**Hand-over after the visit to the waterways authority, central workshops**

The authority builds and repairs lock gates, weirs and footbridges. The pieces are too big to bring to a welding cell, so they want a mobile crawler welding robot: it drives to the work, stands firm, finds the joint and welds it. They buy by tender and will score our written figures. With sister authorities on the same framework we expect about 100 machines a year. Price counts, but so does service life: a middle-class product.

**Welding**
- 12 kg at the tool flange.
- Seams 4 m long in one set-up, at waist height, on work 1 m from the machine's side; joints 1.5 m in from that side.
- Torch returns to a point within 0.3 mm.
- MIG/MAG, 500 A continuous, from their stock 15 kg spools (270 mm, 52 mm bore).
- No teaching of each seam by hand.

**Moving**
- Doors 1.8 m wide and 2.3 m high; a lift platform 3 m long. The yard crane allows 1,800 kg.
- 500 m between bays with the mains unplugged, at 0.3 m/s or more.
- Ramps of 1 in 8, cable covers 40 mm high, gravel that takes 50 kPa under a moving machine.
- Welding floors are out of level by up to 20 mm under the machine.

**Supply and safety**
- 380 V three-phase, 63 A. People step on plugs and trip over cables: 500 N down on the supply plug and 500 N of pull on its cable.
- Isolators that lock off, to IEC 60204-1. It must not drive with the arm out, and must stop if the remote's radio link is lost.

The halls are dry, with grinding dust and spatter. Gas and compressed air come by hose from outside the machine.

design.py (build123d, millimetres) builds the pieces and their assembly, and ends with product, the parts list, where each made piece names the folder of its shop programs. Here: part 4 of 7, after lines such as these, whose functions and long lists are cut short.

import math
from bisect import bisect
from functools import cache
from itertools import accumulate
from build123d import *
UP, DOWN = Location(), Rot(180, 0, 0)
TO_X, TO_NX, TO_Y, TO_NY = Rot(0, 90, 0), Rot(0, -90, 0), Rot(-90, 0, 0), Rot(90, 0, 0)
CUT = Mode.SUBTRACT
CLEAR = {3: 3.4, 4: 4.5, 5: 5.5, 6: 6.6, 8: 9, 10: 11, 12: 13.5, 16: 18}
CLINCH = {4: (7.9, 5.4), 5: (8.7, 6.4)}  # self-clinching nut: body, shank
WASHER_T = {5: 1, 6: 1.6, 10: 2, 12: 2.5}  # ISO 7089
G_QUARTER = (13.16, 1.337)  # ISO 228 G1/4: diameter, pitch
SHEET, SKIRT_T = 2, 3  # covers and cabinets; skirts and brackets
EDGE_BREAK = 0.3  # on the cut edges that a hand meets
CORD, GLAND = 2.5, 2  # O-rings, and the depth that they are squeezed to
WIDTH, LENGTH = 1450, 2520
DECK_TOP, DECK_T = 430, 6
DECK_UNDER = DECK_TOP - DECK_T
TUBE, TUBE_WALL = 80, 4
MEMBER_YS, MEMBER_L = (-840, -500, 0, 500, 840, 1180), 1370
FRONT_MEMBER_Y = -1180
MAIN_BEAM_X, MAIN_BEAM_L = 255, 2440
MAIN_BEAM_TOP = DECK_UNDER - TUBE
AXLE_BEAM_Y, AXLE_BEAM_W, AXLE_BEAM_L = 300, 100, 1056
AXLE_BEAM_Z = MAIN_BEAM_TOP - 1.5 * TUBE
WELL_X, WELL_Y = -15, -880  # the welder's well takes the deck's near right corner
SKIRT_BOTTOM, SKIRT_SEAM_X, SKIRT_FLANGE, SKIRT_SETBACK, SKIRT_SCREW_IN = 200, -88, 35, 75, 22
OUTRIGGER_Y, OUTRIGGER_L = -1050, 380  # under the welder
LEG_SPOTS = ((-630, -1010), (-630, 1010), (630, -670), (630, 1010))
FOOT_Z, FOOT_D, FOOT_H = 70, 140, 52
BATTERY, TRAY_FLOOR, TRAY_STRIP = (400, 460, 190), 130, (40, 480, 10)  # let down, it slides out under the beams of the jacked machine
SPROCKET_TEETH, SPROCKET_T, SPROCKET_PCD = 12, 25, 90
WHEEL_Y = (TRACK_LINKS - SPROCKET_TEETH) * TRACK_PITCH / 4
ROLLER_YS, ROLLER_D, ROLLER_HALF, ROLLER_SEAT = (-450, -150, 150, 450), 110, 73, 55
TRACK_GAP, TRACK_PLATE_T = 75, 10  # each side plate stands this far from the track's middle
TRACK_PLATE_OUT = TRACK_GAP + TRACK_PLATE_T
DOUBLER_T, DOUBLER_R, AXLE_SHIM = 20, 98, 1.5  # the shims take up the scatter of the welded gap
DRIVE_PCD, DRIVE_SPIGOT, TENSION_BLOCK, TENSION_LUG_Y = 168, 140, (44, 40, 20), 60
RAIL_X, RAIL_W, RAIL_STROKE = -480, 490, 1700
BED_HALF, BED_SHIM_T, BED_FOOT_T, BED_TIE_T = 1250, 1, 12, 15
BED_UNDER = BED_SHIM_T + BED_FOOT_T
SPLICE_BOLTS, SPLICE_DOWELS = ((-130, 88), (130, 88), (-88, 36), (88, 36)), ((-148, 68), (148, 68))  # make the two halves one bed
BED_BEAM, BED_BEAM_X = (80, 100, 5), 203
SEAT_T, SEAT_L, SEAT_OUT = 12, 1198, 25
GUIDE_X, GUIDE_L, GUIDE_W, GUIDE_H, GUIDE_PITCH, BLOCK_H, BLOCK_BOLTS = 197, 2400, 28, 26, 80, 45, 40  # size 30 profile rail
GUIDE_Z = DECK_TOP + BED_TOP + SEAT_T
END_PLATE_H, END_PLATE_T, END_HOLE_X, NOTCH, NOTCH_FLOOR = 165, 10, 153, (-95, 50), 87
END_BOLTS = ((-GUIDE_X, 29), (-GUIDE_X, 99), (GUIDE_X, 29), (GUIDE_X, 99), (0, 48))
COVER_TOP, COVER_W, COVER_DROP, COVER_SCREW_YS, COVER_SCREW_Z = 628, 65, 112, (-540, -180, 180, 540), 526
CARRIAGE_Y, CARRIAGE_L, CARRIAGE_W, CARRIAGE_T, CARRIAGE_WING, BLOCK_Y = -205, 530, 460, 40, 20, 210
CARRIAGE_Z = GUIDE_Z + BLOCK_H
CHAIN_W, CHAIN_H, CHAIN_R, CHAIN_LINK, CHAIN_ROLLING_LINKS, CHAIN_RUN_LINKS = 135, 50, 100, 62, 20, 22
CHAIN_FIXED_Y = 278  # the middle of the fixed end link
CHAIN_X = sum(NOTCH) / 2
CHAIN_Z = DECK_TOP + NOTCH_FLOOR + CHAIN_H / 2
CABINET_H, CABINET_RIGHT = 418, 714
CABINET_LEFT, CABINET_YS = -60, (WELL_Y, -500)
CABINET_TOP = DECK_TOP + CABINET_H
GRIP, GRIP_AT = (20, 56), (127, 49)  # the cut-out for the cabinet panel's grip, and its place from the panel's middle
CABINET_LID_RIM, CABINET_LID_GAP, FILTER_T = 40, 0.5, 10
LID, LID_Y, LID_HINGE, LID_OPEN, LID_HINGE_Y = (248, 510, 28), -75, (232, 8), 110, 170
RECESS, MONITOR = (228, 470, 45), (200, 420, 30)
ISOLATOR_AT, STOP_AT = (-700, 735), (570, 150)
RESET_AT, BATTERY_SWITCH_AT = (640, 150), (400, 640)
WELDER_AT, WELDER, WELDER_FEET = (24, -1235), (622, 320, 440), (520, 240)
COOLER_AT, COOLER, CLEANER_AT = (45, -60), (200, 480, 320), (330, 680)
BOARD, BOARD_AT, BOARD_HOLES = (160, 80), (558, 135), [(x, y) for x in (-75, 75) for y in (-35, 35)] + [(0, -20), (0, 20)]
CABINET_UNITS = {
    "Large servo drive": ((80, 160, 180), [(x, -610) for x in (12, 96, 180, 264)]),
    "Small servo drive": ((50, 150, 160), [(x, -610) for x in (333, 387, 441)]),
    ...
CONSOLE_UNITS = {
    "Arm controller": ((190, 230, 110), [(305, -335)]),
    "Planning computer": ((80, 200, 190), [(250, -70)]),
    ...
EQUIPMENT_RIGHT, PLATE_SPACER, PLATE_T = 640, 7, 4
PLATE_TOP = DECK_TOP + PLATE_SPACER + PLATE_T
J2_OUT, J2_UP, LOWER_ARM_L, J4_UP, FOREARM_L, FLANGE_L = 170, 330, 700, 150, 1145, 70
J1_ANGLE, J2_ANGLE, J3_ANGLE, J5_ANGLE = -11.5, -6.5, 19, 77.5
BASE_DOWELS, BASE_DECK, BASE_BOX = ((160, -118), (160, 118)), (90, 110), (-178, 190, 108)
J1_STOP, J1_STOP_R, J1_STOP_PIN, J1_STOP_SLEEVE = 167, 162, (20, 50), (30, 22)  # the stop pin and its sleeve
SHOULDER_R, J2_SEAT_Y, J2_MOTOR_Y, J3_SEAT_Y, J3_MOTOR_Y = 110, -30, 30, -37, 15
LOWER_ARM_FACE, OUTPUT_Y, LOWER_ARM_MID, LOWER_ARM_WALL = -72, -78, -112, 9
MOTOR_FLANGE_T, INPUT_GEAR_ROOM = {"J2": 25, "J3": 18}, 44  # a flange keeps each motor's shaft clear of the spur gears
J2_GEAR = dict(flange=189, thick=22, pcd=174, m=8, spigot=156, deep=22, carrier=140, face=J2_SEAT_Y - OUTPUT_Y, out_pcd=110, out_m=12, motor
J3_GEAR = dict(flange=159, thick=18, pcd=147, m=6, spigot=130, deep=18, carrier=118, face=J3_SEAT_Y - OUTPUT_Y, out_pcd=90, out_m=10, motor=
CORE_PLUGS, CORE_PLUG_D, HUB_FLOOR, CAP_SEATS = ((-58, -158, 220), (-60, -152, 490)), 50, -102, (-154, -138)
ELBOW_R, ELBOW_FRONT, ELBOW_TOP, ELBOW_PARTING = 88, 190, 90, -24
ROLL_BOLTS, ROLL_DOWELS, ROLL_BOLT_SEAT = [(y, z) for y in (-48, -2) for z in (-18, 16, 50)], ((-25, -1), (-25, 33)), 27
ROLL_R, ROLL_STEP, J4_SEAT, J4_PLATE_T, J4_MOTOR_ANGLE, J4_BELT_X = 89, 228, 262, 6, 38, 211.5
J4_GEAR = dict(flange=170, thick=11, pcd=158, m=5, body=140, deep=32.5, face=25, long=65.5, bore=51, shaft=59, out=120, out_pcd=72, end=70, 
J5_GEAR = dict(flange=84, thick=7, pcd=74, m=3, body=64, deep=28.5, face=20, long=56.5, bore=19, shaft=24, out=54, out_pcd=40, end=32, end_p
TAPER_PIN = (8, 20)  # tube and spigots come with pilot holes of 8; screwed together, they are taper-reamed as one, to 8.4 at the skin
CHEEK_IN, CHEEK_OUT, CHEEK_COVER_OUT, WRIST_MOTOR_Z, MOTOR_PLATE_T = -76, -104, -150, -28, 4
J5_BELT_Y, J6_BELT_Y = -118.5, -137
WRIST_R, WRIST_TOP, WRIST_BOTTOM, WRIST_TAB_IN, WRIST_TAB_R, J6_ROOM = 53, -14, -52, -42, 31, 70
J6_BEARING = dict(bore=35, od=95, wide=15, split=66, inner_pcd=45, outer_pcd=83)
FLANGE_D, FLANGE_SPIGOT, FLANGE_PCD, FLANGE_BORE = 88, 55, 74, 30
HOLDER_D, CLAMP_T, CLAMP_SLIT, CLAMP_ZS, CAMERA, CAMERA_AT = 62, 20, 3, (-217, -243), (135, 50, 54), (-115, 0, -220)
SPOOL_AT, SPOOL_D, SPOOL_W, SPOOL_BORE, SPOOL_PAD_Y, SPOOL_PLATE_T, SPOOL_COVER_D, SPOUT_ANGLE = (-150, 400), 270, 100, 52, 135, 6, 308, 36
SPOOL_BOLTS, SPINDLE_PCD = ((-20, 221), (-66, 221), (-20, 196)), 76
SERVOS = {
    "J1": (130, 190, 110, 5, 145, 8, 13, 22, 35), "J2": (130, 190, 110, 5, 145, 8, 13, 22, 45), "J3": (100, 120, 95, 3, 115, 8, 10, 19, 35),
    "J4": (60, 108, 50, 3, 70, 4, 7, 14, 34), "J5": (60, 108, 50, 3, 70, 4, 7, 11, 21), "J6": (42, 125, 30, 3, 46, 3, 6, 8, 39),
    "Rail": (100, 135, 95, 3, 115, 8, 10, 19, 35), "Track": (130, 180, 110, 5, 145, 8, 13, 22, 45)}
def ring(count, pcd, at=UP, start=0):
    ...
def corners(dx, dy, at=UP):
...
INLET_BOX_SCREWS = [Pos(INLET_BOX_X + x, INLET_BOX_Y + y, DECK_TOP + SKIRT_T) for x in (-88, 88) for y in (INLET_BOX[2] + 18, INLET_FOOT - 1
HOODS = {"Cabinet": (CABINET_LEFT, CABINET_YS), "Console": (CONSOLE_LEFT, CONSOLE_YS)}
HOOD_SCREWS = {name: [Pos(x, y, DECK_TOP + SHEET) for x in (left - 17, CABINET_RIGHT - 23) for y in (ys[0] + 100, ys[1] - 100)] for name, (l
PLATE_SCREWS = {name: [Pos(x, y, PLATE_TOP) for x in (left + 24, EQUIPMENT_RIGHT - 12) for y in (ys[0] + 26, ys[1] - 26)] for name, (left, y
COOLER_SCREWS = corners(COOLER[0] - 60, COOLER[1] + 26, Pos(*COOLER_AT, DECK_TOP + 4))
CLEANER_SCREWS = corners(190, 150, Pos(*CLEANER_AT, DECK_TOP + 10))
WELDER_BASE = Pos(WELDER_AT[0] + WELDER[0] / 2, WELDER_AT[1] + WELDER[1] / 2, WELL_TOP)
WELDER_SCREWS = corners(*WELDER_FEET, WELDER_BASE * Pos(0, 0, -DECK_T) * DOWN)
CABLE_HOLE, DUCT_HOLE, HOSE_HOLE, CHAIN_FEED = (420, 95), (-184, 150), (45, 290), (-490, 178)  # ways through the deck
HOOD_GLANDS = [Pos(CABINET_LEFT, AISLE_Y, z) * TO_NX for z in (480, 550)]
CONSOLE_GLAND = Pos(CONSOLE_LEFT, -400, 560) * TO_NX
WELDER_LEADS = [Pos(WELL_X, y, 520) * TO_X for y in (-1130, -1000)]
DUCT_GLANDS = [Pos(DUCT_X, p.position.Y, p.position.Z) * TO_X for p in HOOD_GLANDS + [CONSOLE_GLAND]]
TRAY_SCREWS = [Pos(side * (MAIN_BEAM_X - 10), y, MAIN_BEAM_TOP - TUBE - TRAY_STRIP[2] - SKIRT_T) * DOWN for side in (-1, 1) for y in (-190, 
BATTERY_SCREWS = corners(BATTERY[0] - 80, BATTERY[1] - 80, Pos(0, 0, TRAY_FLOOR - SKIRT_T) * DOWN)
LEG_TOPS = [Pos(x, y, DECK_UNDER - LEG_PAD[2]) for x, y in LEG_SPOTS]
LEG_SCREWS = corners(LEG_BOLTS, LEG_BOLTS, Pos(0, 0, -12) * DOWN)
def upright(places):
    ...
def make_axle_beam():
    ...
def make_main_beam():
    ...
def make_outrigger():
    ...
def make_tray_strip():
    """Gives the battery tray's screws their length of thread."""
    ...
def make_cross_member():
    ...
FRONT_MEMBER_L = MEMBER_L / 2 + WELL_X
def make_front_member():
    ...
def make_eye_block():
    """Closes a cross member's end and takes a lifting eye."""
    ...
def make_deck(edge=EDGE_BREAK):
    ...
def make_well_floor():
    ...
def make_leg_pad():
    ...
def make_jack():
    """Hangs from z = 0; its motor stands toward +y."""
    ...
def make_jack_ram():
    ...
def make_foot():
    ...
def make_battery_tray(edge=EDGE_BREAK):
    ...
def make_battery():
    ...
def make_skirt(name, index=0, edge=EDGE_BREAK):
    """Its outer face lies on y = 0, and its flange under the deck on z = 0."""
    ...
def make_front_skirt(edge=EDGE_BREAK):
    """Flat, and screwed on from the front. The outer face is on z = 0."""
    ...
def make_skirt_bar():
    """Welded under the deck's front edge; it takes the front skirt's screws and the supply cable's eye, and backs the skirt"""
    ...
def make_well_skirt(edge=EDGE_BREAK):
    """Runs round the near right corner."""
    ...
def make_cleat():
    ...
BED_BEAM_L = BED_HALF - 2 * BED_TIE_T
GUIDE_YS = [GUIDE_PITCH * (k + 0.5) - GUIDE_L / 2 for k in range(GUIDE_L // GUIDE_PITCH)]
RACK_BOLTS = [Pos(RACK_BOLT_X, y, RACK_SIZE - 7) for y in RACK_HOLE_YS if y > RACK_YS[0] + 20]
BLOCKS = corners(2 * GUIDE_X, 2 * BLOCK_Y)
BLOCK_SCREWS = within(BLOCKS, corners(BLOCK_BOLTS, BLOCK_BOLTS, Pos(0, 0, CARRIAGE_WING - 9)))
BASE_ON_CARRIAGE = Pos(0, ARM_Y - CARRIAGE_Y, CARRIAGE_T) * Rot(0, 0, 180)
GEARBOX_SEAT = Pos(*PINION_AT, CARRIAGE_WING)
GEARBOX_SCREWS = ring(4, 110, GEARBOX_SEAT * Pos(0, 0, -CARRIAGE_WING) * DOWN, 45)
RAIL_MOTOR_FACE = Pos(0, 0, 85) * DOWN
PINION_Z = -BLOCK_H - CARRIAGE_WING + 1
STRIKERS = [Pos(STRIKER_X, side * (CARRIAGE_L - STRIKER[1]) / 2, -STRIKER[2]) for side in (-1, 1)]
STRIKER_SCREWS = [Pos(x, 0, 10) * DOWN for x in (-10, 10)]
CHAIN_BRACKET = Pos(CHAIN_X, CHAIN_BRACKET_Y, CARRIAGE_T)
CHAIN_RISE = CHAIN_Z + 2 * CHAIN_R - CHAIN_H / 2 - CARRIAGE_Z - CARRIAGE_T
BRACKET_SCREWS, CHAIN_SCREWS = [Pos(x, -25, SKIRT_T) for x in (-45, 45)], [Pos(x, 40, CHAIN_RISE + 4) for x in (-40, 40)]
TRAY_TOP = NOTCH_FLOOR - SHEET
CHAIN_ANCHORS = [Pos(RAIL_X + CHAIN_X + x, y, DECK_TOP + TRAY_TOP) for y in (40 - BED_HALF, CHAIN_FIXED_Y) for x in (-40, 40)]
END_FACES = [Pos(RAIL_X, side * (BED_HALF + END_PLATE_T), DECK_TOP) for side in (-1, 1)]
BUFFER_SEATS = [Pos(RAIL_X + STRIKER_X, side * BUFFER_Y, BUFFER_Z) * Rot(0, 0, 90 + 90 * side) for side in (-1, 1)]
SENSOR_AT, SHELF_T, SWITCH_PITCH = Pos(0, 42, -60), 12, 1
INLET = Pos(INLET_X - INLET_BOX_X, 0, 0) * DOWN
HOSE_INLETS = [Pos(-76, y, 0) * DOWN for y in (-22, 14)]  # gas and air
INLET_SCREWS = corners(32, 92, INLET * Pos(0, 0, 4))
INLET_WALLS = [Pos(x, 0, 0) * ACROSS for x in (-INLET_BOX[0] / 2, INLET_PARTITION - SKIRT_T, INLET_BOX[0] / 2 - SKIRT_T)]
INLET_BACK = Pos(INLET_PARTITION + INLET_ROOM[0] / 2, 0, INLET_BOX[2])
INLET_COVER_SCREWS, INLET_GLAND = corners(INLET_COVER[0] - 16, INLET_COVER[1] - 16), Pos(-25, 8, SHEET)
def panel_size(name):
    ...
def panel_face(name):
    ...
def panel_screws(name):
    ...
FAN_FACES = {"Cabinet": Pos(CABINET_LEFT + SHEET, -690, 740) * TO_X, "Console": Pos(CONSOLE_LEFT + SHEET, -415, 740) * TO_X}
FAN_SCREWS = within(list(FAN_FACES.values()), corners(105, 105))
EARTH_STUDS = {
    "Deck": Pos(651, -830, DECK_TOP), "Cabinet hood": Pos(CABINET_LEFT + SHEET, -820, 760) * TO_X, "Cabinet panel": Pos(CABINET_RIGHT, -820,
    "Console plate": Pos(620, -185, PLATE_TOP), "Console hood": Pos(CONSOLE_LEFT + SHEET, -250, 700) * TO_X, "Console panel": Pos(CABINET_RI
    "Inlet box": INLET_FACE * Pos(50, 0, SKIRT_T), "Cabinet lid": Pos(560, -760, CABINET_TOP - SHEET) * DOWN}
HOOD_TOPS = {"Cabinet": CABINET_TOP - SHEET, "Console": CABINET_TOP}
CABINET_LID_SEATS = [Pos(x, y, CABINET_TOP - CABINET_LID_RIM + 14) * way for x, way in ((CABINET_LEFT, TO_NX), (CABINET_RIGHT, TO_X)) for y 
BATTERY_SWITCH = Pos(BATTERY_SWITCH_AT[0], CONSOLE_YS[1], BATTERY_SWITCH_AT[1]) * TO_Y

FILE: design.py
MAIN_SWITCH = Pos(CABINET_RIGHT, *ISOLATOR_AT) * ACROSS  # in the hood's fixed wall, over the panel
ISOLATOR_SCREWS, ISOLATOR_BODY = corners(36, 36), (56, 64, 60)
LID_AXIS = Pos(LID_HINGE[0], LID_Y, CABINET_TOP + LID_HINGE[1])
LID_SHUT = Pos(LID_HINGE[1] + LID[0] / 2, 0, LID[2] - LID_HINGE[1]) * DOWN
RECESS_AT = Pos(LID_HINGE[0] + LID_HINGE[1] + LID[0] / 2 + 1, LID_Y, CABINET_TOP - SHEET - RECESS[2])
RECESS_GLAND, DESK_GLAND = Pos(-76, 0, SHEET), Pos(590, -435, CABINET_TOP)
DESK_LEADS = ring(3, 20, start=90)
BOARD_SCREWS = [Pos(x, y, 0) for x, y in BOARD_HOLES]
HINGES = [Pos(0, y, 0) for y in (-LID_HINGE_Y, LID_HINGE_Y)]
HINGE_FOOT_SCREWS = [Pos(-26, y, -LID_HINGE[1] - SHEET) * DOWN for y in (-18, 18)]
HINGE_LEAF_SCREWS = [Pos(LID_HINGE[1] + SHEET, y, 10) * TO_X for y in (-18, 18)]


def isolator_holes(at):
    """For the shaft, and for the four screws that take the switching torque."""
    drilled(at, 22.5, SHEET)
    drilled(within(at, ISOLATOR_SCREWS), CLEAR[4], SHEET)


def make_hood(name, edge=EDGE_BREAK):
    """Left wall, top and right frame in one sheet; in the machine's frame."""
    (left, (y0, y1)), top = HOODS[name], HOOD_TOPS[name]
    wide, high = panel_size(name)
    with BuildPart() as hood:
        prism(folded([(CABINET_RIGHT - 52, DECK_TOP), (CABINET_RIGHT, DECK_TOP), (CABINET_RIGHT, top), (left, top), (left, DECK_TOP + SHEET), (left - 26, DECK_TOP + SHEET)], SHEET), -y1, -y0, TO_NY)
        prism(centred(wide - 40, high - 40, 10), -SHEET, 0, panel_face(name), CUT)
        drilled(within(panel_face(name), panel_screws(name)), CLINCH[4][1], SHEET)
        drilled(corners(105, 105, FAN_FACES[name]), CLEAR[4], SHEET)
        prism(lobes([(0, -38, 3.5), (0, 38, 3.5)]), -SHEET, 0, [FAN_FACES[name] * Pos(x, 0, 0) for x in range(-44, 45, 11)], CUT)  # air inlet
        drilled(HOOD_SCREWS[name], CLEAR[6], SHEET)  # wide, to take up the play of bending
        if name == "Cabinet":
            drilled(HOOD_GLANDS, 50, SHEET)
            prism(oblong(left + 35, CABINET_RIGHT - 35, y0 + 25, y1 - 25, 10), top - SHEET, top, mode=CUT)  # the units are wired and changed from above
            drilled(CABINET_LID_SEATS, CLINCH[4][1], SHEET)
            isolator_holes(MAIN_SWITCH)
        else:
            prism(centred(RECESS[0] - 8, RECESS[1] - 8, 6), 0, RECESS[2] + SHEET, RECESS_AT, CUT)
            drilled(within(LID_AXIS, within(HINGES, HINGE_FOOT_SCREWS)), CLEAR[4], SHEET)
            drilled([Pos(*at, top) for at in (STOP_AT, RESET_AT)], 22.5, SHEET)
            drilled([CONSOLE_GLAND, DESK_GLAND], 50, SHEET)
        break_edges(hood, SHEET, edge)
    return hood.part


@cache
def make_end_wall(name, window):
    """Welded into the hood's end; a window lets the cables through."""
    left, right, high = HOODS[name][0] + SHEET, CABINET_RIGHT - SHEET, HOOD_TOPS[name] - DECK_TOP - SHEET
    with BuildPart() as wall:
        prism(outline((left, 0), (right - 54, 0), (right - 54, SHEET), (right, SHEET, SHEET), (right, high, SHEET), (left, high, SHEET)), 0, SHEET)
        if window:
            prism(oblong(420, 620, 200, 320, 15), 0, SHEET, mode=CUT)
        elif name == "Console":
            isolator_holes(Pos(BATTERY_SWITCH_AT[0], BATTERY_SWITCH_AT[1] - DECK_TOP, SHEET))
    return wall.part


def make_cabinet_lid(edge=EDGE_BREAK):
    """Its rim hangs over three sides of the hood; in the machine's frame."""
    out, low, (y0, y1) = SHEET + CABINET_LID_GAP, CABINET_TOP - CABINET_LID_RIM, CABINET_YS
    left, right, front = CABINET_LEFT - out, CABINET_RIGHT + out, y0 - 2 * SHEET
    with BuildPart() as lid:
        prism(folded([(right, low), (right, CABINET_TOP), (left, CABINET_TOP), (left, low)], SHEET), 1 - y1, -y0 - 1, TO_NY)
        prism(folded([(y1 - 1, CABINET_TOP), (front, CABINET_TOP), (front, low)], SHEET), left + 2 * SHEET + 1, right - 2 * SHEET - 1, ACROSS)
        rod(CLEAR[5], 0, out, CABINET_LID_SEATS, CUT)
        break_edges(lid, SHEET, edge)
    return lid.part


def make_panel(name, edge=EDGE_BREAK):
    wide, high = panel_size(name)
    with BuildPart() as panel:
        prism(centred(wide, high, 8), 0, SHEET)
        rod(CLEAR[4], 0, SHEET, panel_screws(name), CUT)
        prism(lobes([(-45, 0, 3), (45, 0, 3)]), 0, SHEET, [Pos(x, -high / 2 + 50 + 14 * k, 0) for x in (-55, 55) for k in range(9)], CUT)  # air outlet
        if name == "Cabinet":
            prism(centred(*GRIP, 2), 0, SHEET, Pos(*GRIP_AT, 0), CUT)
        break_edges(panel, SHEET, edge)
    return panel.part


def make_panel_grip():
    """A recessed pull. Its rim lies on z = 0, and two barbs snap behind the sheet."""
    wide, high = GRIP
    with BuildPart() as grip:
        prism(centred(wide + 8, high + 8, 4), 0, 3)
        prism(centred(wide - 0.2, high - 0.2, 2), -14, 0)
        prism(outline((wide / 2 - 1, -SHEET), (wide / 2 - 1, -9), (wide / 2 - 0.1, -9), (wide / 2 + 0.5, -SHEET)), -8, 8, within(ring(2, 0), TO_NY))
        prism(centred(wide - 3, high - 3, 1), -12.5, 3, mode=CUT)
    return grip.part


def make_isolator():
    """Stands on the wall's outer face. Turned off, its grip takes two padlocks, which hold its bolt in the base (IEC 60204-1, 5.3.3)."""
    with BuildPart() as switch:
        turned([(0, -14), (10.9, -14), (10.9, 0), (38, 0), (38, 12, 5), (30, 20), (0, 22)])
        prism(centred(16, 68, 7), 20, 40)
        rod(8.5, -8, 8, [Pos(0, y, 31) * TO_X for y in (10, 23)], CUT)
        rod(CLEAR[4], 0, 6, ISOLATOR_SCREWS, CUT)
        rod(8, 6, 22, ISOLATOR_SCREWS, CUT)
    return switch.part


def make_isolator_body():
    with BuildPart() as switch:
        add(make_contact_block(*ISOLATOR_BODY))
        drilled(raised(ISOLATOR_SCREWS, -SHEET), 4, 10)
    return switch.part


@cache
def make_contact_block(w, d, h):
    """Screws onto a switch's M22 neck from behind the panel."""
    with BuildPart() as part:
        block(-w / 2, w / 2, -d / 2, d / 2, -SHEET - h, -SHEET)
        rod(22, -16, 0, mode=CUT)
    return part.part


def make_stop_button():
    with BuildPart() as button:
        turned([(0, -14), (11, -14), (11, 0), (15, 0), (15, 10), (10, 10), (10, 16), (20, 18), (20, 28, 6), (0, 30)])
    return button.part


def make_reset_button():
    with BuildPart() as button:
        turned([(0, -14), (11, -14), (11, 0), (15, 0), (15, 9, 1), (11.5, 9), (11.5, 7), (0, 7)])
    return button.part


@cache
def make_fan_filter():
    """Stands on the wall's outer face, and takes the fan's screws. Its mat is left off"""
    with BuildPart() as frame:
        prism(centred(124, 124, 8), 0, FILTER_T)
        prism(centred(96, 96, 4), 0, FILTER_T - 2, mode=CUT)
        prism(centred(96, 8), 0, FILTER_T, [Pos(0, y, 0) for y in range(-44, 45, 11)], CUT)
        rod(4, 0, FILTER_T - 1, corners(105, 105), CUT)
    return frame.part


def make_cable_entry(leads, d):
    """A closed grommet, pierced for each lead. The sheet's face is z = 0."""
    with BuildPart() as entry:
        add(make_grommet())
        rod(44, -SHEET, 3)
        rod(d, -SHEET, 3, leads, CUT)
    return entry.part


def make_fan():
    with BuildPart() as fan:
        prism(centred(120, 120, 6), 0, 25)
        rod(114, 0, 25, mode=CUT)
        rod(44, 0, 25)
        block(20, 58, -3, 3, 0, 3, ring(4, 0))
        block(20, 55, -12, 12, -0.8, 0.8, [p * Pos(0, 0, 14) * Rot(35, 0, 0) for p in ring(7, 0)])
        rod(CLEAR[4], 0, 25, corners(105, 105), CUT)
    return fan.part


def make_recess():
    with BuildPart() as tray:
        pan(*RECESS, SHEET)
        drilled(RECESS_GLAND, 50, SHEET)
    return tray.part


def make_lid(edge=EDGE_BREAK):
    """The outer face is on z = 0."""
    with BuildPart() as lid:
        pan(*LID, SHEET)
        rod(CLEAR[4], 0, SHEET, corners(100, 100), CUT)  # VESA 100
        drilled(within(LID_SHUT.inverse(), within(HINGES, HINGE_LEAF_SCREWS)), CLEAR[4], SHEET)
        break_edges(lid, SHEET, edge)
    return lid.part


def make_monitor():
    with BuildPart() as monitor:
        prism(centred(130, 150, 10), 0, 28)
        prism(centred(*MONITOR[:2], 5), 28, 28 + MONITOR[2])
        prism(centred(MONITOR[0] - 16, MONITOR[1] - 16), 26 + MONITOR[2], 28 + MONITOR[2], mode=CUT)
        rod(4, 0, 10, corners(100, 100), CUT)
    return monitor.part


def make_screen():
    with BuildPart() as glass:
        prism(centred(MONITOR[0] - 19, MONITOR[1] - 19), 26 + MONITOR[2], 27.5 + MONITOR[2])
    return glass.part


HINGE_LEAF = (4, 18)  # the moving leaf's tip lands on the fixed one when the lid is open


@cache
def make_hinge_foot():
    rise, turn = LID_HINGE[1], math.radians(LID_OPEN)
    top = HINGE_LEAF[0] * math.sin(turn) + HINGE_LEAF[1] * math.cos(turn)
    with BuildPart() as foot:
        block(-36, 0, -30, 30, -rise, top)
        rod(12, -30, 30, TO_Y)
        rod(12.6, -10.2, 10.2, TO_Y, CUT)
        rod(6, -30, 30, TO_Y)
        drilled(raised(HINGE_FOOT_SCREWS, -SHEET), 4, 8)
    return foot.part


@cache
def make_hinge_leaf():
    with BuildPart() as leaf:
        block(HINGE_LEAF[0], LID_HINGE[1], -30, 30, 6, HINGE_LEAF[1])
        block(HINGE_LEAF[0], LID_HINGE[1], -10, 10, 0, 6)
        rod(12, -10, 10, TO_Y)
        rod(6.04, -30, 30, TO_Y, CUT)
        drilled(raised(HINGE_LEAF_SCREWS, -SHEET), 4, 4)
    return leaf.part


def make_keyboard():
    with BuildPart() as keyboard:
        prism(centred(135, 400, 6), 0, 14)
        with Locations((0, 0, 17)):
            with GridLocations(22, 24, 5, 16):
                Box(18, 20, 6)
    return keyboard.part


def make_pendant():
    with BuildPart() as pendant:
        prism(centred(130, 150, 14), 0, 32)
        chamfer(pendant.faces().sort_by(Axis.Z)[-1].edges(), 4)
        block(-50, 25, -10, 58, 30, 32, mode=CUT)  # screen
        turned([(0, 0), (8, 0), (8, 8), (14, 10), (14, 18, 4), (0, 20)], Pos(44, 44, 32))  # emergency stop
        with Locations((0, -40, 33)):
            with GridLocations(20, 18, 5, 2):
                Box(14, 12, 2)
    return pendant.part


def unit_screws(size):
    return [Pos(0, side * (size[1] / 2 + 6), 3) for side in (-1, 1)]


@cache
def make_unit(size):
    """A boxed electrical unit on two feet, with cooling slots and a row of terminals"""
    w, d, h = size
    with BuildPart() as unit:
        prism(centred(w, d, 3), 0, h - 8)
        prism(centred(min(w, 30), d + 24, 3), 0, 3)
        block(6 - w / 2, w / 2 - 6, 4 - d / 2, 22 - d / 2, h - 8, h)
        block(8 - w / 2, w / 2 - 8, -2, 2, h - 11, h, [Pos(0, y, 0) for y in range(36 - d // 2, d // 2 - 8, 14)] or UP, CUT)
        drilled(unit_screws(size), CLEAR[4], 3)
    return unit.part


def make_equipment_plate(name):
    left, (y0, y1) = HOODS[name]
    units = CABINET_UNITS if name == "Cabinet" else CONSOLE_UNITS
    with BuildPart() as plate:
        prism(oblong(left + 10, EQUIPMENT_RIGHT, y0 + 12, y1 - 12, 8), 0, PLATE_T)
        rod(CLEAR[5], 0, PLATE_T, upright(PLATE_SCREWS[name]), CUT)
        rod(4, 0, PLATE_T, upright([Pos(*spot, 0) * p for size, spots in units.values() for spot in spots for p in unit_screws(size)]), CUT)
        if name == "Console":
            rod(3, 0, PLATE_T, within(Pos(*BOARD_AT, 0), BOARD_SCREWS), CUT)
            rod(110, 0, PLATE_T, Pos(*CABLE_HOLE, 0), CUT)
    return plate.part


def make_relay_board():
    with BuildPart() as board:
        prism(centred(*BOARD), 0, 1.6)
        rod(3.2, 0, 1.6, BOARD_SCREWS, CUT)
    return board.part


# ======== Welder, cooler and torch cleaner ========

WELDER_NOSE = ((0, 0), (0, 215), (-14, 345, 220), (-75, 428))  # the front's line, from the front foot


def welder_side(back, ahead=0):
    front = [(WELDER[0] / 2 + ahead + p[0], p[1] + 12, *p[2:]) for p in WELDER_NOSE]
    return outline((back, 12), *front, (back, WELDER[2]))


WELDER_CASE_SCREWS = [(-294, z) for z in (105, 243, 382)] + [(280, 107), (278, 247), (247, 387)]


def make_welder():
    long, wide, high = WELDER
    with BuildPart() as case:
        prism(welder_side(-long / 2), -wide / 2, wide / 2, TO_NY)
        chamfer(case.faces().sort_by(Axis.Z)[-1].edges().filter_by(Axis.X), 14)
        rod(40, 0, 12, corners(*WELDER_FEET))
        block(-long / 2, long / 2, wide / 2 - 1, wide / 2, high - 25, high - 23.5, ring(2, 0), CUT)  # joint of the top cover
        louvres = [Pos(x, -wide / 2, z) for x in (129, 218) for z in range(88, 330, 12)]
        louvres += [Pos(p.position.X, wide / 2, p.position.Z) * Rot(0, 0, 180) for p in louvres]
        prism(outline((0, -1), (-4, -1), (-4, 1), (0, 5)), -38, 38, within(louvres, ACROSS))
        block(-38, 38, 0, 8, -4.5, -1, louvres, CUT)
        rod(8, 0, 16, corners(*WELDER_FEET), CUT)
    return case.part


def make_welder_front():
    long, wide, high = WELDER
    with BuildPart() as front:
        prism(welder_side(0, 24), -wide / 2, wide / 2, TO_NY)
        prism(welder_side(-1), -wide / 2, wide / 2, TO_NY, CUT)
        block(long / 2 + 18, long / 2 + 30, -120, 120, 0, 5, [Pos(0, 0, z) for z in range(135, 215, 14)], CUT)  # air grille
        block(0, long, wide / 2 - 1.5, wide / 2, 292, 294, [Pos(0, y, 0) for y in (0, 1.5 - wide)], CUT)  # joint of the two mouldings
        rod(34, long / 2 + 24, long / 2 + 46, [Pos(0, y, 98) * TO_X for y in (-100, 100)])  # welding sockets
        rod(26, -20, 18, [Pos(long / 2 - 8, y, 395) * Rot(0, 56, 0) for y in (-70, 70)])  # knobs
        prism(welder_side(-1), -wide / 2, wide / 2, TO_NY, CUT)
    return front.part


WELDER_SOCKET = Pos(-WELDER[0] / 2, 50 - WELDER[1] / 2, 405) * TO_NX


def make_welder_plug():
    """On the back, for the leads to the feeder and the controller."""
    with BuildPart() as plug:
        turned([(0, 0), (15, 0), (15, 6), (12, 6), (12, 30), (9, 32), (9, 44), (0, 44)])
    return plug.part


@cache
def make_welder_handle():
    half = WELDER[1] / 2 - 40
    with BuildPart() as handle:
        prism(outline((-half, 0), (-half + 26, 38, 18), (half - 26, 38, 18), (half, 0), (half - 40, 0), (half - 50, 24, 8), (50 - half, 24, 8), (40 - half, 0)), -18, 18, ACROSS)
    return handle.part


@cache
def make_welder_screw():
    with BuildPart() as head:
        turned([(0, 0), (6, 0), (6, 1), (4.5, 1), (4, 3.5, 1.5), (0, 3.5)])
        block(-2.5, 2.5, -0.5, 0.5, 2, 4, ring(2, 0) + [Rot(0, 0, 90)], CUT)
    return head.part


COOLER_PORTS = [Pos(x, COOLER[1] / 2 + 16, 60) * TO_Y for x in (-30, 30)]  # return and flow


def make_flow_switch():
    """In the cooler's return port, with its reed contacts on top"""
    with BuildPart() as switch:
        rod(G_QUARTER[0], -10, 0)
        prism(hexagon(19), 0, 36)
        rod(14, 36, 48)
        block(-6, 6, -22, -9, 6, 30)
        Hole(3)
    return switch.part


def make_cooler():
    """Pump, tank and radiator"""
    w, d, h = COOLER
    with BuildPart() as cooler:
        prism(centred(w, d, 8), 0, h - 16)
        prism(centred(w - 30, d + 48, 5), 0, 4)
        rod(50, h - 16, h, Pos(0, d / 2 - 60, 0))
        block(-70, 70, d / 2 - 4, d / 2, 0, 8, [Pos(0, 0, z) for z in range(110, 270, 18)], CUT)
        rod(20, -16, 0, COOLER_PORTS)
        drilled(COOLER_PORTS[0], G_QUARTER[0], 12)
        rod(CLEAR[6], 0, 4, corners(w - 60, d + 26), CUT)
    return cooler.part


def make_cleaner():
    """Reamer, sprayer and wire cutter on their post"""
    with BuildPart() as cleaner:
        prism(centred(220, 180, 10), 0, 10)
        prism(centred(70, 70, 6), 10, 150)
        prism(centred(150, 110, 6), 150, 280)
        rod(36, 280, 305, Pos(-35, 0, 0))
        rod(12, 305, 325, Pos(-35, 0, 0))
        block(15, 65, -25, 25, 280, 315)
        block(36, 44, -25, 25, 300, 315, mode=CUT)
        rod(CLEAR[6], 0, 10, corners(190, 150), CUT)
    return cleaner.part


# ======== The machine ========

if __name__ == "__main__":
    rail = Pos(RAIL_X, 0, GUIDE_Z)
    carriage = Pos(RAIL_X, CARRIAGE_Y, CARRIAGE_Z)
    gearbox = carriage * GEARBOX_SEAT
    base = carriage * BASE_ON_CARRIAGE
    turret = base * Rot(0, 0, J1_ANGLE)
    lower = turret * SHOULDER * Rot(0, J2_ANGLE, 0)
    elbow = lower * Pos(0, 0, LOWER_ARM_L) * Rot(0, J3_ANGLE, 0)
    forearm = elbow * Pos(FOREARM_L, 0, J4_UP)
    wrist = forearm * Rot(0, J5_ANGLE - 90, 0)
    spool = turret * SPOOL_FACE
    lid = LID_AXIS * Rot(0, -LID_OPEN, 0)
    inlet, inlet_back = INLET_FACE * INLET, INLET_FACE * INLET_BACK
    stop = Pos(*STOP_AT, CABINET_TOP)
    reset = Pos(*RESET_AT, CABINET_TOP)
    cooler = Pos(*COOLER_AT, DECK_TOP)
    board = Pos(*BOARD_AT, PLATE_TOP)
    sockets = {use: base * BASE_BOX_FACE * Pos(x, 0, SKIRT_T) for use, (x, _) in LOOM_SOCKETS.items()}
    hubs = [lower * hub * Pos(0, HUB_FLOOR, 0) * TO_NY for hub, _, _ in HUBS]
    j2_gear, j3_gear, j4_gear, j5_gear = turret * J2_SEAT, elbow * J3_SEAT, elbow * J4_FACE, forearm * J5_SEAT
    j2_output, j3_output = lower * Pos(0, J2_SEAT_Y, 0) * TO_NY, lower * Pos(0, J3_SEAT_Y, LOWER_ARM_L) * TO_NY
    j4_pulley = elbow * Pos(J4_BELT_X, 0, J4_UP) * TO_NX
    j5_pulley, j6_pulley = (forearm * Pos(0, y, 0) * TO_NY for y in (J5_BELT_Y, J6_BELT_Y))
    j6_bearing = wrist * Pos(0, 0, WRIST_BOTTOM)
    flanges = {"J2": turret * J2_MOTOR_FACE, "J3": elbow * J3_MOTOR_FACE}
    motors = {"J1": turret * J1_MOTOR_FACE * DOWN * Rot(0, 0, 90),
              **{kind: flanges[kind] * Pos(0, 0, MOTOR_FLANGE_T[kind]) * DOWN * Rot(0, 0, turn) for kind, turn in (("J2", 180), ("J3", 90))},
              "J4": elbow * J4_MOTOR_FACE, "J5": forearm * WRIST_MOTORS["J5"], "J6": forearm * WRIST_MOTORS["J6"], "Rail": gearbox * RAIL_MOTOR_FACE * Rot(0, 0, 180)}
    keyed_pulleys = {"J4": motors["J4"] * Pos(0, 0, J4_BELT_X - ELBOW_FRONT + J4_PLATE_T), "J5": motors["J5"] * Pos(0, 0, CHEEK_OUT - J5_BELT_Y),
                     "J6": motors["J6"] * Pos(0, 0, CHEEK_OUT - J6_BELT_Y), "pinion": wrist * Pos(0, J6_BELT_Y, 0) * TO_NY}
    set_screws = {"J4": set_screw_seat(SERVOS["J4"][7]), "J5": set_screw_seat(SERVOS["J5"][7]), "J6": set_screw_seat(SERVOS["J6"][7], 14), "pinion": set_screw_seat(8)}

    track_motors = [axis * DRIVE_MOTOR_FACE for axis in OUTBOARD]
    wheels = [track * Pos(0, y, z) * TO_X for track in TRACKS for y, z in WHEEL_SPOTS]
    idlers = wheels[len(ROLLER_SPOTS)::len(WHEEL_SPOTS)]
    both_ends = [UP, DOWN]
    sides = [Rot(0, 0, 0), Rot(0, 0, 180)]
    beam_z, lug_z = BED_UNDER + BED_BEAM[1] / 2, TRACK_PLATE_OUT
    tensioners = [track * Pos(side * (lug_z + 11), -WHEEL_Y, 0) * TO_Y for track in TRACKS for side in (-1, 1)]
    slant = lambda kind: Rot(0, 0, math.degrees(math.atan2(WRIST_MOTOR_Z, WRIST_MOTORS[kind].position.X)))
    splice = lambda spots: [Pos(RAIL_X + x, 0, DECK_TOP + z) * TO_NY for x, z in spots]
    under_spigot = lambda kind, face: face * Pos(0, 0, SERVOS[kind][3] + GLAND / 2)
    j4_pins, j5_pins = (raised(pins, -6) for pins in (wave_dowels(J4_GEAR, j4_gear * Pos(0, 0, J4_GEAR["face"])), within(wrist, J5_DOWELS)))
    j1_stop = turret * J1_STOP_SEAT * Pos(0, 0, J1_STOP_SLEEVE[1]) * DOWN
    head_bearing, tail_bearing = (wrist * Pos(0, y, 0) * TO_NY for y in (WRIST_TAB_IN, CHEEK_IN + wave_end(J5_GEAR) + 5))

    places = {
        # Chassis
        "Axle beam": [Pos(0, y, AXLE_BEAM_Z) * Rot(0, 0, 90) for y in (-AXLE_BEAM_Y, AXLE_BEAM_Y)],
        "Main beam": [side * Pos(MAIN_BEAM_X, 0, MAIN_BEAM_TOP - TUBE / 2) for side in sides],
        "Cross member": [Pos(0, y, DECK_UNDER - TUBE / 2) * Rot(0, 0, 90) for y in MEMBER_YS],
        "Tray strip": [Pos(p.position.X, 0, MAIN_BEAM_TOP - TUBE - TRAY_STRIP[2]) for p in TRAY_SCREWS[::3]],
        "Deck grommet": [Pos(*hole, DECK_TOP) for hole in (CABLE_HOLE, DUCT_HOLE, HOSE_HOLE)],
        "Eye block": raised(EYES, (MEMBER_L - WIDTH) / 2),
        "Lifting eye": [eye * Pos(0, 0, -SKIRT_T - 1) * Rot(0, 0, 180 * (eye.position.X < 0)) for eye in EYES],
        "Leg pad": LEG_TOPS,
        "Jack": [top * Rot(0, 0, 90 * math.copysign(1, top.position.X) if k != 2 else 0) for k, top in enumerate(LEG_TOPS)],
        "Jack ram": LEG_TOPS,
        "Foot": [Pos(x, y, FOOT_Z) for x, y in LEG_SPOTS],
        "Jack screw": within(LEG_TOPS, LEG_SCREWS),
        "Battery screw": BATTERY_SCREWS,
        "Tray screw": TRAY_SCREWS,
        "Rear skirt": SKIRTS["Rear skirt"],
        "Skirt cleat": CLEATS,
        "Front screw": within(FRONT_SKIRT, FRONT_SCREWS),
        "Skirt screw": [p for group in SKIRT_SCREWS.values() for p in group] + within(CLEATS, CLEAT_SCREW),
        # Crawlers
        "Track": TRACKS,
        "Track plate": within(TRACKS, [Pos(x, 0, 0) * ACROSS for x in (-TRACK_PLATE_OUT, TRACK_GAP)]),
        "Drive doubler": [TRACKS[0] * Pos(TRACK_GAP - DOUBLER_T, 0, 0) * ACROSS, TRACKS[1] * Pos(-TRACK_GAP, 0, 0) * ACROSS],
        "Tension lug": within(TRACKS, [Pos(0, TENSION_LUG_Y - WHEEL_Y, 0) * Rot(0, turn, 0) * Pos(lug_z, 0, 0) * TO_Y for turn in (180, 0)]),
        "Tension block": within(idlers, [end * Pos(0, 0, TRACK_PLATE_OUT) * Rot(0, 0, 90) for end in both_ends[::-1]]),
        "Tension screw": raised(tensioners, TENSION_BLOCK[0] / 2 + 80),
        "Tension nut": raised(tensioners, TENSION_LUG_Y + 15),
        "Roller": wheels,
        "Idler ring": raised(idlers, -SPROCKET_T / 2),
        "Roller axle": wheels,
        "Roller bearing inner": within(wheels, raised(both_ends, ROLLER_SEAT)),
        "Roller bearing outer": within(wheels, raised(both_ends, ROLLER_SEAT)),
        "Axle spacer": within(wheels, raised(both_ends, ROLLER_SEAT + 15)),
        "Axle shim": within(wheels, raised(both_ends, TRACK_GAP - AXLE_SHIM)),
        "Axle screw": within([w for w in wheels if w not in idlers], raised(both_ends, TRACK_PLATE_OUT)),
        "Idler screw": within(idlers, raised(both_ends, TRACK_PLATE_OUT + TENSION_BLOCK[2])),
        "Track gearbox": OUTBOARD,
        "Track gearbox output": OUTBOARD,
        "Track sun gear": track_motors,
        "Track sun screw": within(track_motors, gear_screw_seat("Track")),
        "Track motor": track_motors,
        "Track motor shaft": track_motors,
        "Sprocket": raised(OUTBOARD, -SPROCKET_T / 2),
        "Sprocket screw": within(OUTBOARD, SPROCKET_BOLTS),
        "Track gearbox screw": within(OUTBOARD, DRIVE_BOLTS),
        "Track motor screw": within(track_motors, servo_bolts("Track")),
        # Rail
        "Bed shim": within(FEET, [UP, Pos(0, 0, BED_SHIM_T) * Rot(0, 180, 0)]),
        "Bed foot": raised(FEET, BED_SHIM_T),
        "Bed beam": within(BEDS, [side * Pos(BED_BEAM_X, 0, beam_z) for side in sides]),
        "Bed tie": within(BEDS, [Pos(0, y, 0) * TO_NY for y in (-BED_BEAM_L / 2, BED_HALF / 2)]),
        "Rack seat bar": [rail * Pos(GUIDE_X, side * GUIDE_L / 4, -SEAT_T) for side in (-1, 1)],
        "Seat bar": [rail * Pos(-GUIDE_X, side * GUIDE_L / 4, -SEAT_T) * sides[1] for side in (-1, 1)],
        "Chain tray": raised(BEDS, TRAY_TOP),
        "Buffer post": BUFFER_SEATS,
        "Switch shelf": within(BUFFER_SEATS, SENSOR_AT),
        "Splice dowel": raised(splice(SPLICE_DOWELS), -BED_TIE_T),
        "Splice washer": within(splice(SPLICE_BOLTS), raised(both_ends, BED_TIE_T)),
        "Splice bolt": raised(splice(SPLICE_BOLTS), BED_TIE_T + WASHER_T[12]),
        "Splice nut": raised(within(splice(SPLICE_BOLTS), DOWN), BED_TIE_T + WASHER_T[12]),
        "Bed washer": BED_BOLTS,
        "Bed bolt": raised(BED_BOLTS, WASHER_T[12]),
        "Guide rail": [rail * Pos(side * GUIDE_X, 0, 0) for side in (-1, 1)],
        "Guide screw": [rail * Pos(side * GUIDE_X, y, GUIDE_H - 12) for side in (-1, 1) for y in GUIDE_YS],
        "Rack screw": within(rail, RACK_BOLTS),
        "Buffer": within(BUFFER_SEATS, TO_Y),
        "Limit switch": within(BUFFER_SEATS, SENSOR_AT),
        "End plate": [END_FACES[0] * Pos(0, END_PLATE_T, 0) * TO_NY, END_FACES[1] * TO_NY],
        "End plate screw": [face * Pos(x, 0, z) * way for face, way in zip(END_FACES, (TO_NY, TO_Y)) for x, z in END_BOLTS],
        "Rail cover": within(BEDS, [side * Pos(RAIL_W / 2, 0, COVER_TOP - DECK_TOP) for side in sides]),
        "Cover screw": within(BEDS, [side * Pos(RAIL_W / 2, y, COVER_SCREW_Z - DECK_TOP) * TO_X for side in sides for y in COVER_SCREW_YS]),
        "Chain anchor screw": raised(CHAIN_ANCHORS, SHEET + 4),
        "Chain anchor nut": within(CHAIN_ANCHORS, DOWN),
        "Chain end": [carriage * CHAIN_BRACKET * Pos(0, 40, CHAIN_RISE + CHAIN_H / 2), Pos(RAIL_X + CHAIN_X, CHAIN_FIXED_Y, CHAIN_Z)],
        "Trough screw": TROUGH_SCREWS,
        "Trough nut": raised(upright(TROUGH_SCREWS), DECK_TOP + SHEET),
        "Inlet box screw": raised(INLET_BOX_SCREWS, WASHER_T[6]),
        "Inlet box washer": INLET_BOX_SCREWS,
        "Inlet wall": within(INLET_FACE, INLET_WALLS),
        "Inlet cover screw": raised(within(inlet_back, INLET_COVER_SCREWS), SHEET),
        "Inlet screw": within(INLET_FACE, INLET_SCREWS),
        "Inlet nut": within(INLET_FACE, within(INLET_SCREWS, Pos(0, 0, -4 - SKIRT_T) * DOWN)),
        "Hose inlet": within(INLET_FACE, HOSE_INLETS),
        "Hose inlet nut": raised(within(INLET_FACE, HOSE_INLETS), -SKIRT_T - 10.8),
        # Carriage
        "Guide block": raised(within(carriage, BLOCKS), -BLOCK_H),
        "Block screw": within(carriage, BLOCK_SCREWS),
        "Striker": within(carriage, STRIKERS),
        "Striker screw": within(carriage, within(STRIKERS, STRIKER_SCREWS)),
        "Rail sun screw": within(motors["Rail"], gear_screw_seat("Rail")),
        "Rail motor screw": within(motors["Rail"], servo_bolts("Rail")),
        "Rail gearbox screw": within(carriage, GEARBOX_SCREWS),
        "Pinion screw": [gearbox * Pos(0, 0, PINION_Z - 3) * DOWN],
        "Chain bracket screw": within(carriage * CHAIN_BRACKET, BRACKET_SCREWS),
        "Chain screw": within(carriage * CHAIN_BRACKET, CHAIN_SCREWS),
        "Chain nut": within(carriage * CHAIN_BRACKET, within(CHAIN_SCREWS, Pos(0, 0, -4 - SKIRT_T) * DOWN)),
        # Base and J1
        "Base dowel": [base * Pos(*BASE_DOWELS[0], -15)],
        "Base diamond pin": [base * Pos(*BASE_DOWELS[1], 15) * DOWN * Rot(0, 0, 90)],
        "Base bolt": within(base, BASE_SEATS),
        "Base plate screw": raised(within(base, BASE_BOX_BOLTS), SKIRT_T),
        "Socket nut": raised([sockets["power"], sockets["wrist"]], -SKIRT_T - 5),
        "Grease port": within(base, GREASE_PORTS),
        "Grease cap": within(base, GREASE_PORTS),
        "J1 carrier screw": within(base, J1_CARRIER_BOLTS),
        **{f"{kind} input screw": within(motors[kind], gear_screw_seat(kind)) for kind in ("J1", "J2", "J3")},
        "J1 case screw": within(turret, J1_CASE_BOLTS),
        "Motor O-ring": [under_spigot("J1", motors["J1"]), under_spigot("J2", flanges["J2"] * DOWN), under_spigot("J2", motors["J2"])],
        "J1 motor screw": within(motors["J1"], servo_bolts("J1")),
        "Sleeve clamp screw": raised(turret * SLEEVE_CLAMP_SEAT, 4),
        # J2 and lower arm
        "J2 case screw": case_bolts(J2_GEAR, j2_gear * Pos(0, 0, J2_GEAR["thick"])),
        "J2 motor screw": within(motors["J2"], servo_bolts("J2")),
        "Grease nipple": [turret * J2_NIPPLE, elbow * J3_NIPPLE],
        "Outlet plug": raised([turret * J1_OUTLET, *within(lower, HUB_OUTLETS)], -0.5),
        "Hub O-ring": [lower * hub * Pos(0, OUTPUT_Y - GLAND / 2, 0) * TO_Y for hub, _, _ in HUBS],
        "Hub dowel": within(lower, within(HUB_DOWELS, Pos(0, 0, -10) * Rot(0, 0, 90))),
        "J2 output washer": output_bolts(J2_GEAR, hubs[0]),
        "J2 output screw": raised(output_bolts(J2_GEAR, hubs[0]), WASHER_T[12]),
        "Cap screw": raised(hubs, 6 + WASHER_T[6]),
        "Cap washer": raised(hubs, 6),
        "Core plug": within(lower, PLUG_SEATS),
        "Loom clip": [lower * LOOM_CLIP],
        "Clip screw": raised(lower * LOOM_CLIP, 4),
        "Dress clamp": within(lower, DRESS_SEATS),
        "Dress clamp screw": raised(within(lower, DRESS_SEATS), 4),
        # J3, elbow and J4
        "J3 output washer": output_bolts(J3_GEAR, hubs[1]),
        "J3 output screw": raised(output_bolts(J3_GEAR, hubs[1]), WASHER_T[10]),
        "J3 case screw": case_bolts(J3_GEAR, j3_gear * Pos(0, 0, J3_GEAR["thick"])),
        "J3 motor screw": within(motors["J3"], servo_bolts("J3")),
        "J3 motor O-ring": [under_spigot("J3", flanges["J3"] * DOWN), under_spigot("J3", motors["J3"])],
        "J3 cover screw": raised(within(elbow, J3_COVER_BOLTS), 6),
        "Valve screw": raised(within(elbow, VALVE_BOLTS), 5),
        "Roll dowel": [elbow * ROLL_PINS[0] * Pos(0, 0, -12)],
        "Roll diamond pin": [elbow * ROLL_PINS[1] * Pos(0, 0, 12) * DOWN],
        "Roll housing washer": raised(within(elbow, ROLL_SEATS), ROLL_BOLT_SEAT),
        "Roll housing screw": raised(within(elbow, ROLL_SEATS), ROLL_BOLT_SEAT + WASHER_T[10]),
        "J4 housing screw": ring(12, J4_GEAR["pcd"], j4_gear * Pos(0, 0, J4_GEAR["thick"])),
        "J4 pulley screw": ring(6, J4_GEAR["end_pcd"], j4_pulley * Pos(0, 0, 9)),
        "J4 plate screw": raised(within(elbow, J4_PLATE_BOLTS), J4_PLATE_T),
        "J4 motor screw": within(motors["J4"], servo_bolts("J4")),
        "Nose screw": raised(within(j4_gear, NOSE_BOLTS), 8),
        # Forearm and wrist
        "Hub screw": ring(12, J4_GEAR["out_pcd"], elbow * Pos(HUB_FLOOR_X, 0, J4_UP) * TO_X),
        "Tube screw": within(forearm, TUBE_BOLTS[0] + TUBE_BOLTS[1]),
        "Tube dowel": raised(within(forearm, TUBE_DOWELS[0] + TUBE_DOWELS[1]), -TAPER_PIN[1]),
        "J4 dowel": j4_pins[:1],
        "J4 diamond pin": j4_pins[1:],
        "J5 dowel": j5_pins[:1],
        "J5 diamond pin": j5_pins[1:],
        "Liner grommet": within(forearm, LINER_ENTRIES),
        "Motor plate screw": raised(within(forearm, plate_bolts("J5") + plate_bolts("J6")), MOTOR_PLATE_T),
        "J5 motor screw": within(motors["J5"], servo_bolts("J5")),
        "J6 motor screw": within(motors["J6"], servo_bolts("J6")),
        "J5 housing screw": ring(12, J5_GEAR["pcd"], j5_gear * Pos(0, 0, J5_GEAR["thick"])),
        "J5 pulley screw": ring(6, J5_GEAR["end_pcd"], j5_pulley * Pos(0, 0, 6)),
        "Cheek screw": raised(within(forearm, CHEEK_SEATS), 32),
        "J5 output screw": within(wrist, J5_OUT_BOLTS),
        "Set screw": [keyed_pulleys[kind] * set_screws[kind] for kind in keyed_pulleys],
        "J6 bearing screw": ring(8, J6_BEARING["outer_pcd"], j6_bearing * Pos(0, 0, 4.4) * DOWN, 22.5),
        "Flange screw": within(wrist, FLANGE_BOLTS),
        "J6 cap screw": raised(within(wrist, J6_CAP_BOLTS), 5),
        # Welding gear
        "Torch screw": ring(6, FLANGE_PCD, wrist * FLANGE_FACE * Pos(0, 0, 7)),
        "Camera clamp": [wrist * Pos(0, 0, z) for z in CLAMP_ZS],
        "Clamp screw": [wrist * Pos(0, 0, z) * CLAMP_BOLT for z in CLAMP_ZS],
        "Camera screw": [wrist * Pos(0, 0, z) * p for z in CLAMP_ZS for p in CAMERA_BOLTS],
        "Feeder bracket screw": raised(within(elbow, FEEDER_SEATS), SKIRT_T),
        "Feeder screw": within(elbow, FEEDER_FEET),
        "Feeder side screw": within(elbow, FEEDER_SIDE_SCREWS),
        "Feeder side nut": within(elbow, within(FEEDER_SIDE_SCREWS, Pos(0, 0, -SKIRT_T) * DOWN)),
        "Spool bracket screw": raised(within(turret, SPOOL_SEATS), SPOOL_PLATE_T),
        "Spindle screw": ring(3, SPINDLE_PCD, spool * Pos(0, 0, 7)),
        "Spool cover screw": [spool * Pos(0, 0, COVER_DEPTH)],
        "Welder handle": [WELDER_BASE * Pos(x, 0, WELDER[2]) for x in (-282, 216)],
        "Welder case screw": [WELDER_BASE * Pos(x, side * WELDER[1] / 2, z) * way for side, way in ((-1, TO_NY), (1, TO_Y)) for x, z in WELDER_CASE_SCREWS],
        "Welder screw": WELDER_SCREWS,
        "Cooler screw": COOLER_SCREWS,
        "Cleaner screw": CLEANER_SCREWS,
        # Cabinet and console
        "Hood screw": raised(HOOD_SCREWS["Cabinet"] + HOOD_SCREWS["Console"], WASHER_T[5]),
        "Hood washer": HOOD_SCREWS["Cabinet"] + HOOD_SCREWS["Console"],
        "Plate screw": PLATE_SCREWS["Cabinet"] + PLATE_SCREWS["Console"],
        "Plate spacer": raised(PLATE_SCREWS["Cabinet"] + PLATE_SCREWS["Console"], DECK_TOP - PLATE_TOP),
        "Panel screw": [panel_face(name) * Pos(0, 0, SHEET) * p for name in HOODS for p in panel_screws(name)],
        "Grommet": HOOD_GLANDS + [CONSOLE_GLAND] + WELDER_LEADS + DUCT_GLANDS,
        "Fan": list(FAN_FACES.values()),
        "Fan screw": raised(FAN_SCREWS, 25),
        "Fan filter": within(list(FAN_FACES.values()), Pos(0, 0, -SHEET) * DOWN),
        "Cabinet lid screw": raised(CABINET_LID_SEATS, SHEET + CABINET_LID_GAP),
        "Cabinet lid nut": within(CABINET_LID_SEATS, Pos(0, 0, -SHEET) * DOWN),
        "Panel nut": [panel_face(name) * Pos(0, 0, -SHEET) * p * DOWN for name in HOODS for p in panel_screws(name)],
        "Earth stud": list(EARTH_STUDS.values()),
        "Isolator screw": raised(within([MAIN_SWITCH, BATTERY_SWITCH], ISOLATOR_SCREWS), 6),
        **{name: [Pos(*spot, PLATE_TOP) for spot in spots] for name, (_, spots) in (CABINET_UNITS | CONSOLE_UNITS).items()},
        "Unit screw": [Pos(*spot, PLATE_TOP) * p for size, spots in (CABINET_UNITS | CONSOLE_UNITS).values() for spot in spots for p in unit_screws(size)],
        "Board spacer": within(board, BOARD_SCREWS),
        "Board screw": within(board * Pos(0, 0, 9.6), BOARD_SCREWS),

        "Hinge foot": within(LID_AXIS, HINGES),
        "Hinge leaf": within(lid, HINGES),
        "Hinge foot screw": within(LID_AXIS, within(HINGES, HINGE_FOOT_SCREWS)),
        "Hinge leaf screw": within(lid, within(HINGES, HINGE_LEAF_SCREWS)),
        "Monitor screw": corners(100, 100, lid * LID_SHUT * DOWN),
    }

    assembly = Compound(children=[
        Pos(0, 0, DECK_UNDER) * make_deck(),  # Deck-1
        Pos(0, 0, MAIN_BEAM_TOP) * make_well_floor(),  # Well floor-1
        *[place * make_axle_beam() for place in places["Axle beam"]],  # Axle beam
        *[place * make_main_beam() for place in places["Main beam"]],  # Main beam
        *[place * make_cross_member() for place in places["Cross member"]],  # Cross member
        Pos(WELL_X - FRONT_MEMBER_L / 2, FRONT_MEMBER_Y, DECK_UNDER - TUBE / 2) * Rot(0, 0, 90) * make_front_member(),  # Front member-1
        Pos(MAIN_BEAM_X + (TUBE + OUTRIGGER_L) / 2, OUTRIGGER_Y, MAIN_BEAM_TOP - TUBE / 2) * Rot(0, 0, 90) * make_outrigger(),  # Outrigger-1
        *[place * make_tray_strip() for place in places["Tray strip"]],  # Tray strip
        *[place * make_grommet(90, DECK_T) for place in places["Deck grommet"]],  # Deck grommet
        *[place * make_eye_block() for place in places["Eye block"]],  # Eye block
        *[place * make_swivel_eye() for place in places["Lifting eye"]],  # Lifting eye
        FRONT_SKIRT * CABLE_EYE * make_eye_bolt(),  # Cable eye-1
        *[place * make_leg_pad() for place in places["Leg pad"]],  # Leg pad
        *[place * make_jack() for place in places["Jack"]],  # Jack
        *[place * make_jack_ram() for place in places["Jack ram"]],  # Jack ram
        *[place * make_foot() for place in places["Foot"]],  # Foot
        *[place * make_socket_screw(10, 25) for place in places["Jack screw"]],  # Jack screw
        Pos(0, 0, TRAY_FLOOR) * make_battery_tray(),  # Battery tray-1
        Pos(0, 0, TRAY_FLOOR) * make_battery(),  # Battery-1
        *[place * make_socket_screw(8, 12) for place in places["Battery screw"]],  # Battery screw
        *[place * make_socket_screw(8, 12) for place in places["Tray screw"]],  # Tray screw
        FRONT_SKIRT * make_front_skirt(),  # Front skirt-1
        FRONT_SKIRT * Pos(0, 0, -SKIRT_T) * make_skirt_bar(),  # Skirt bar-1
        *[place * make_button_screw(5, 12) for place in places["Front screw"]],  # Front screw
        *[place * make_skirt("Rear skirt") for place in places["Rear skirt"]],  # Rear skirt
        SKIRTS["Left skirt"][0] * make_skirt("Left skirt"),  # Left skirt-1
        SKIRTS["Left skirt"][1] * make_skirt("Left skirt", 1),  # Left rear skirt-1
        SKIRTS["Right skirt"][0] * make_skirt("Right skirt"),  # Right skirt-1
        SKIRTS["Right skirt"][1] * make_skirt("Right skirt", 1),  # Right rear skirt-1
        Pos(WIDTH / 2, -LENGTH / 2, SKIRT_BOTTOM) * make_well_skirt(),  # Well skirt-1
        *[place * make_cleat() for place in places["Skirt cleat"]],  # Skirt cleat
        *[place * make_socket_screw(5, 8) for place in places["Skirt screw"]],  # Skirt screw
        *[place * make_track() for place in places["Track"]],  # Track
        *[place * make_track_plate() for place in places["Track plate"]],  # Track plate
        *[place * make_drive_doubler() for place in places["Drive doubler"]],  # Drive doubler
        *[place * make_tension_lug() for place in places["Tension lug"]],  # Tension lug
        *[place * make_tension_block() for place in places["Tension block"]],  # Tension block
        *[place * make_hex_bolt(10, 80, 16, 6.4) for place in places["Tension screw"]],  # Tension screw
        *[place * make_nut(10, 16, 8.4) for place in places["Tension nut"]],  # Tension nut
        *[place * make_roller() for place in places["Roller"]],  # Roller
        *[place * make_idler_ring() for place in places["Idler ring"]],  # Idler ring
        *[place * make_roller_axle() for place in places["Roller axle"]],  # Roller axle
        *[place * make_ring(25, 33.6, 15) for place in places["Roller bearing inner"]],  # Roller bearing inner
        *[place * make_ring(33.7, 52, 15) for place in places["Roller bearing outer"]],  # Roller bearing outer
        *[place * make_axle_spacer() for place in places["Axle spacer"]],  # Axle spacer
        *[place * make_ring(13, 31, AXLE_SHIM) for place in places["Axle shim"]],  # Axle shim
        *[place * make_socket_screw(12, 30) for place in places["Axle screw"]],  # Axle screw
        *[place * make_socket_screw(12, 50) for place in places["Idler screw"]],  # Idler screw
        *[place * make_track_gearbox() for place in places["Track gearbox"]],  # Track gearbox
        *[place * make_track_output() for place in places["Track gearbox output"]],  # Track gearbox output
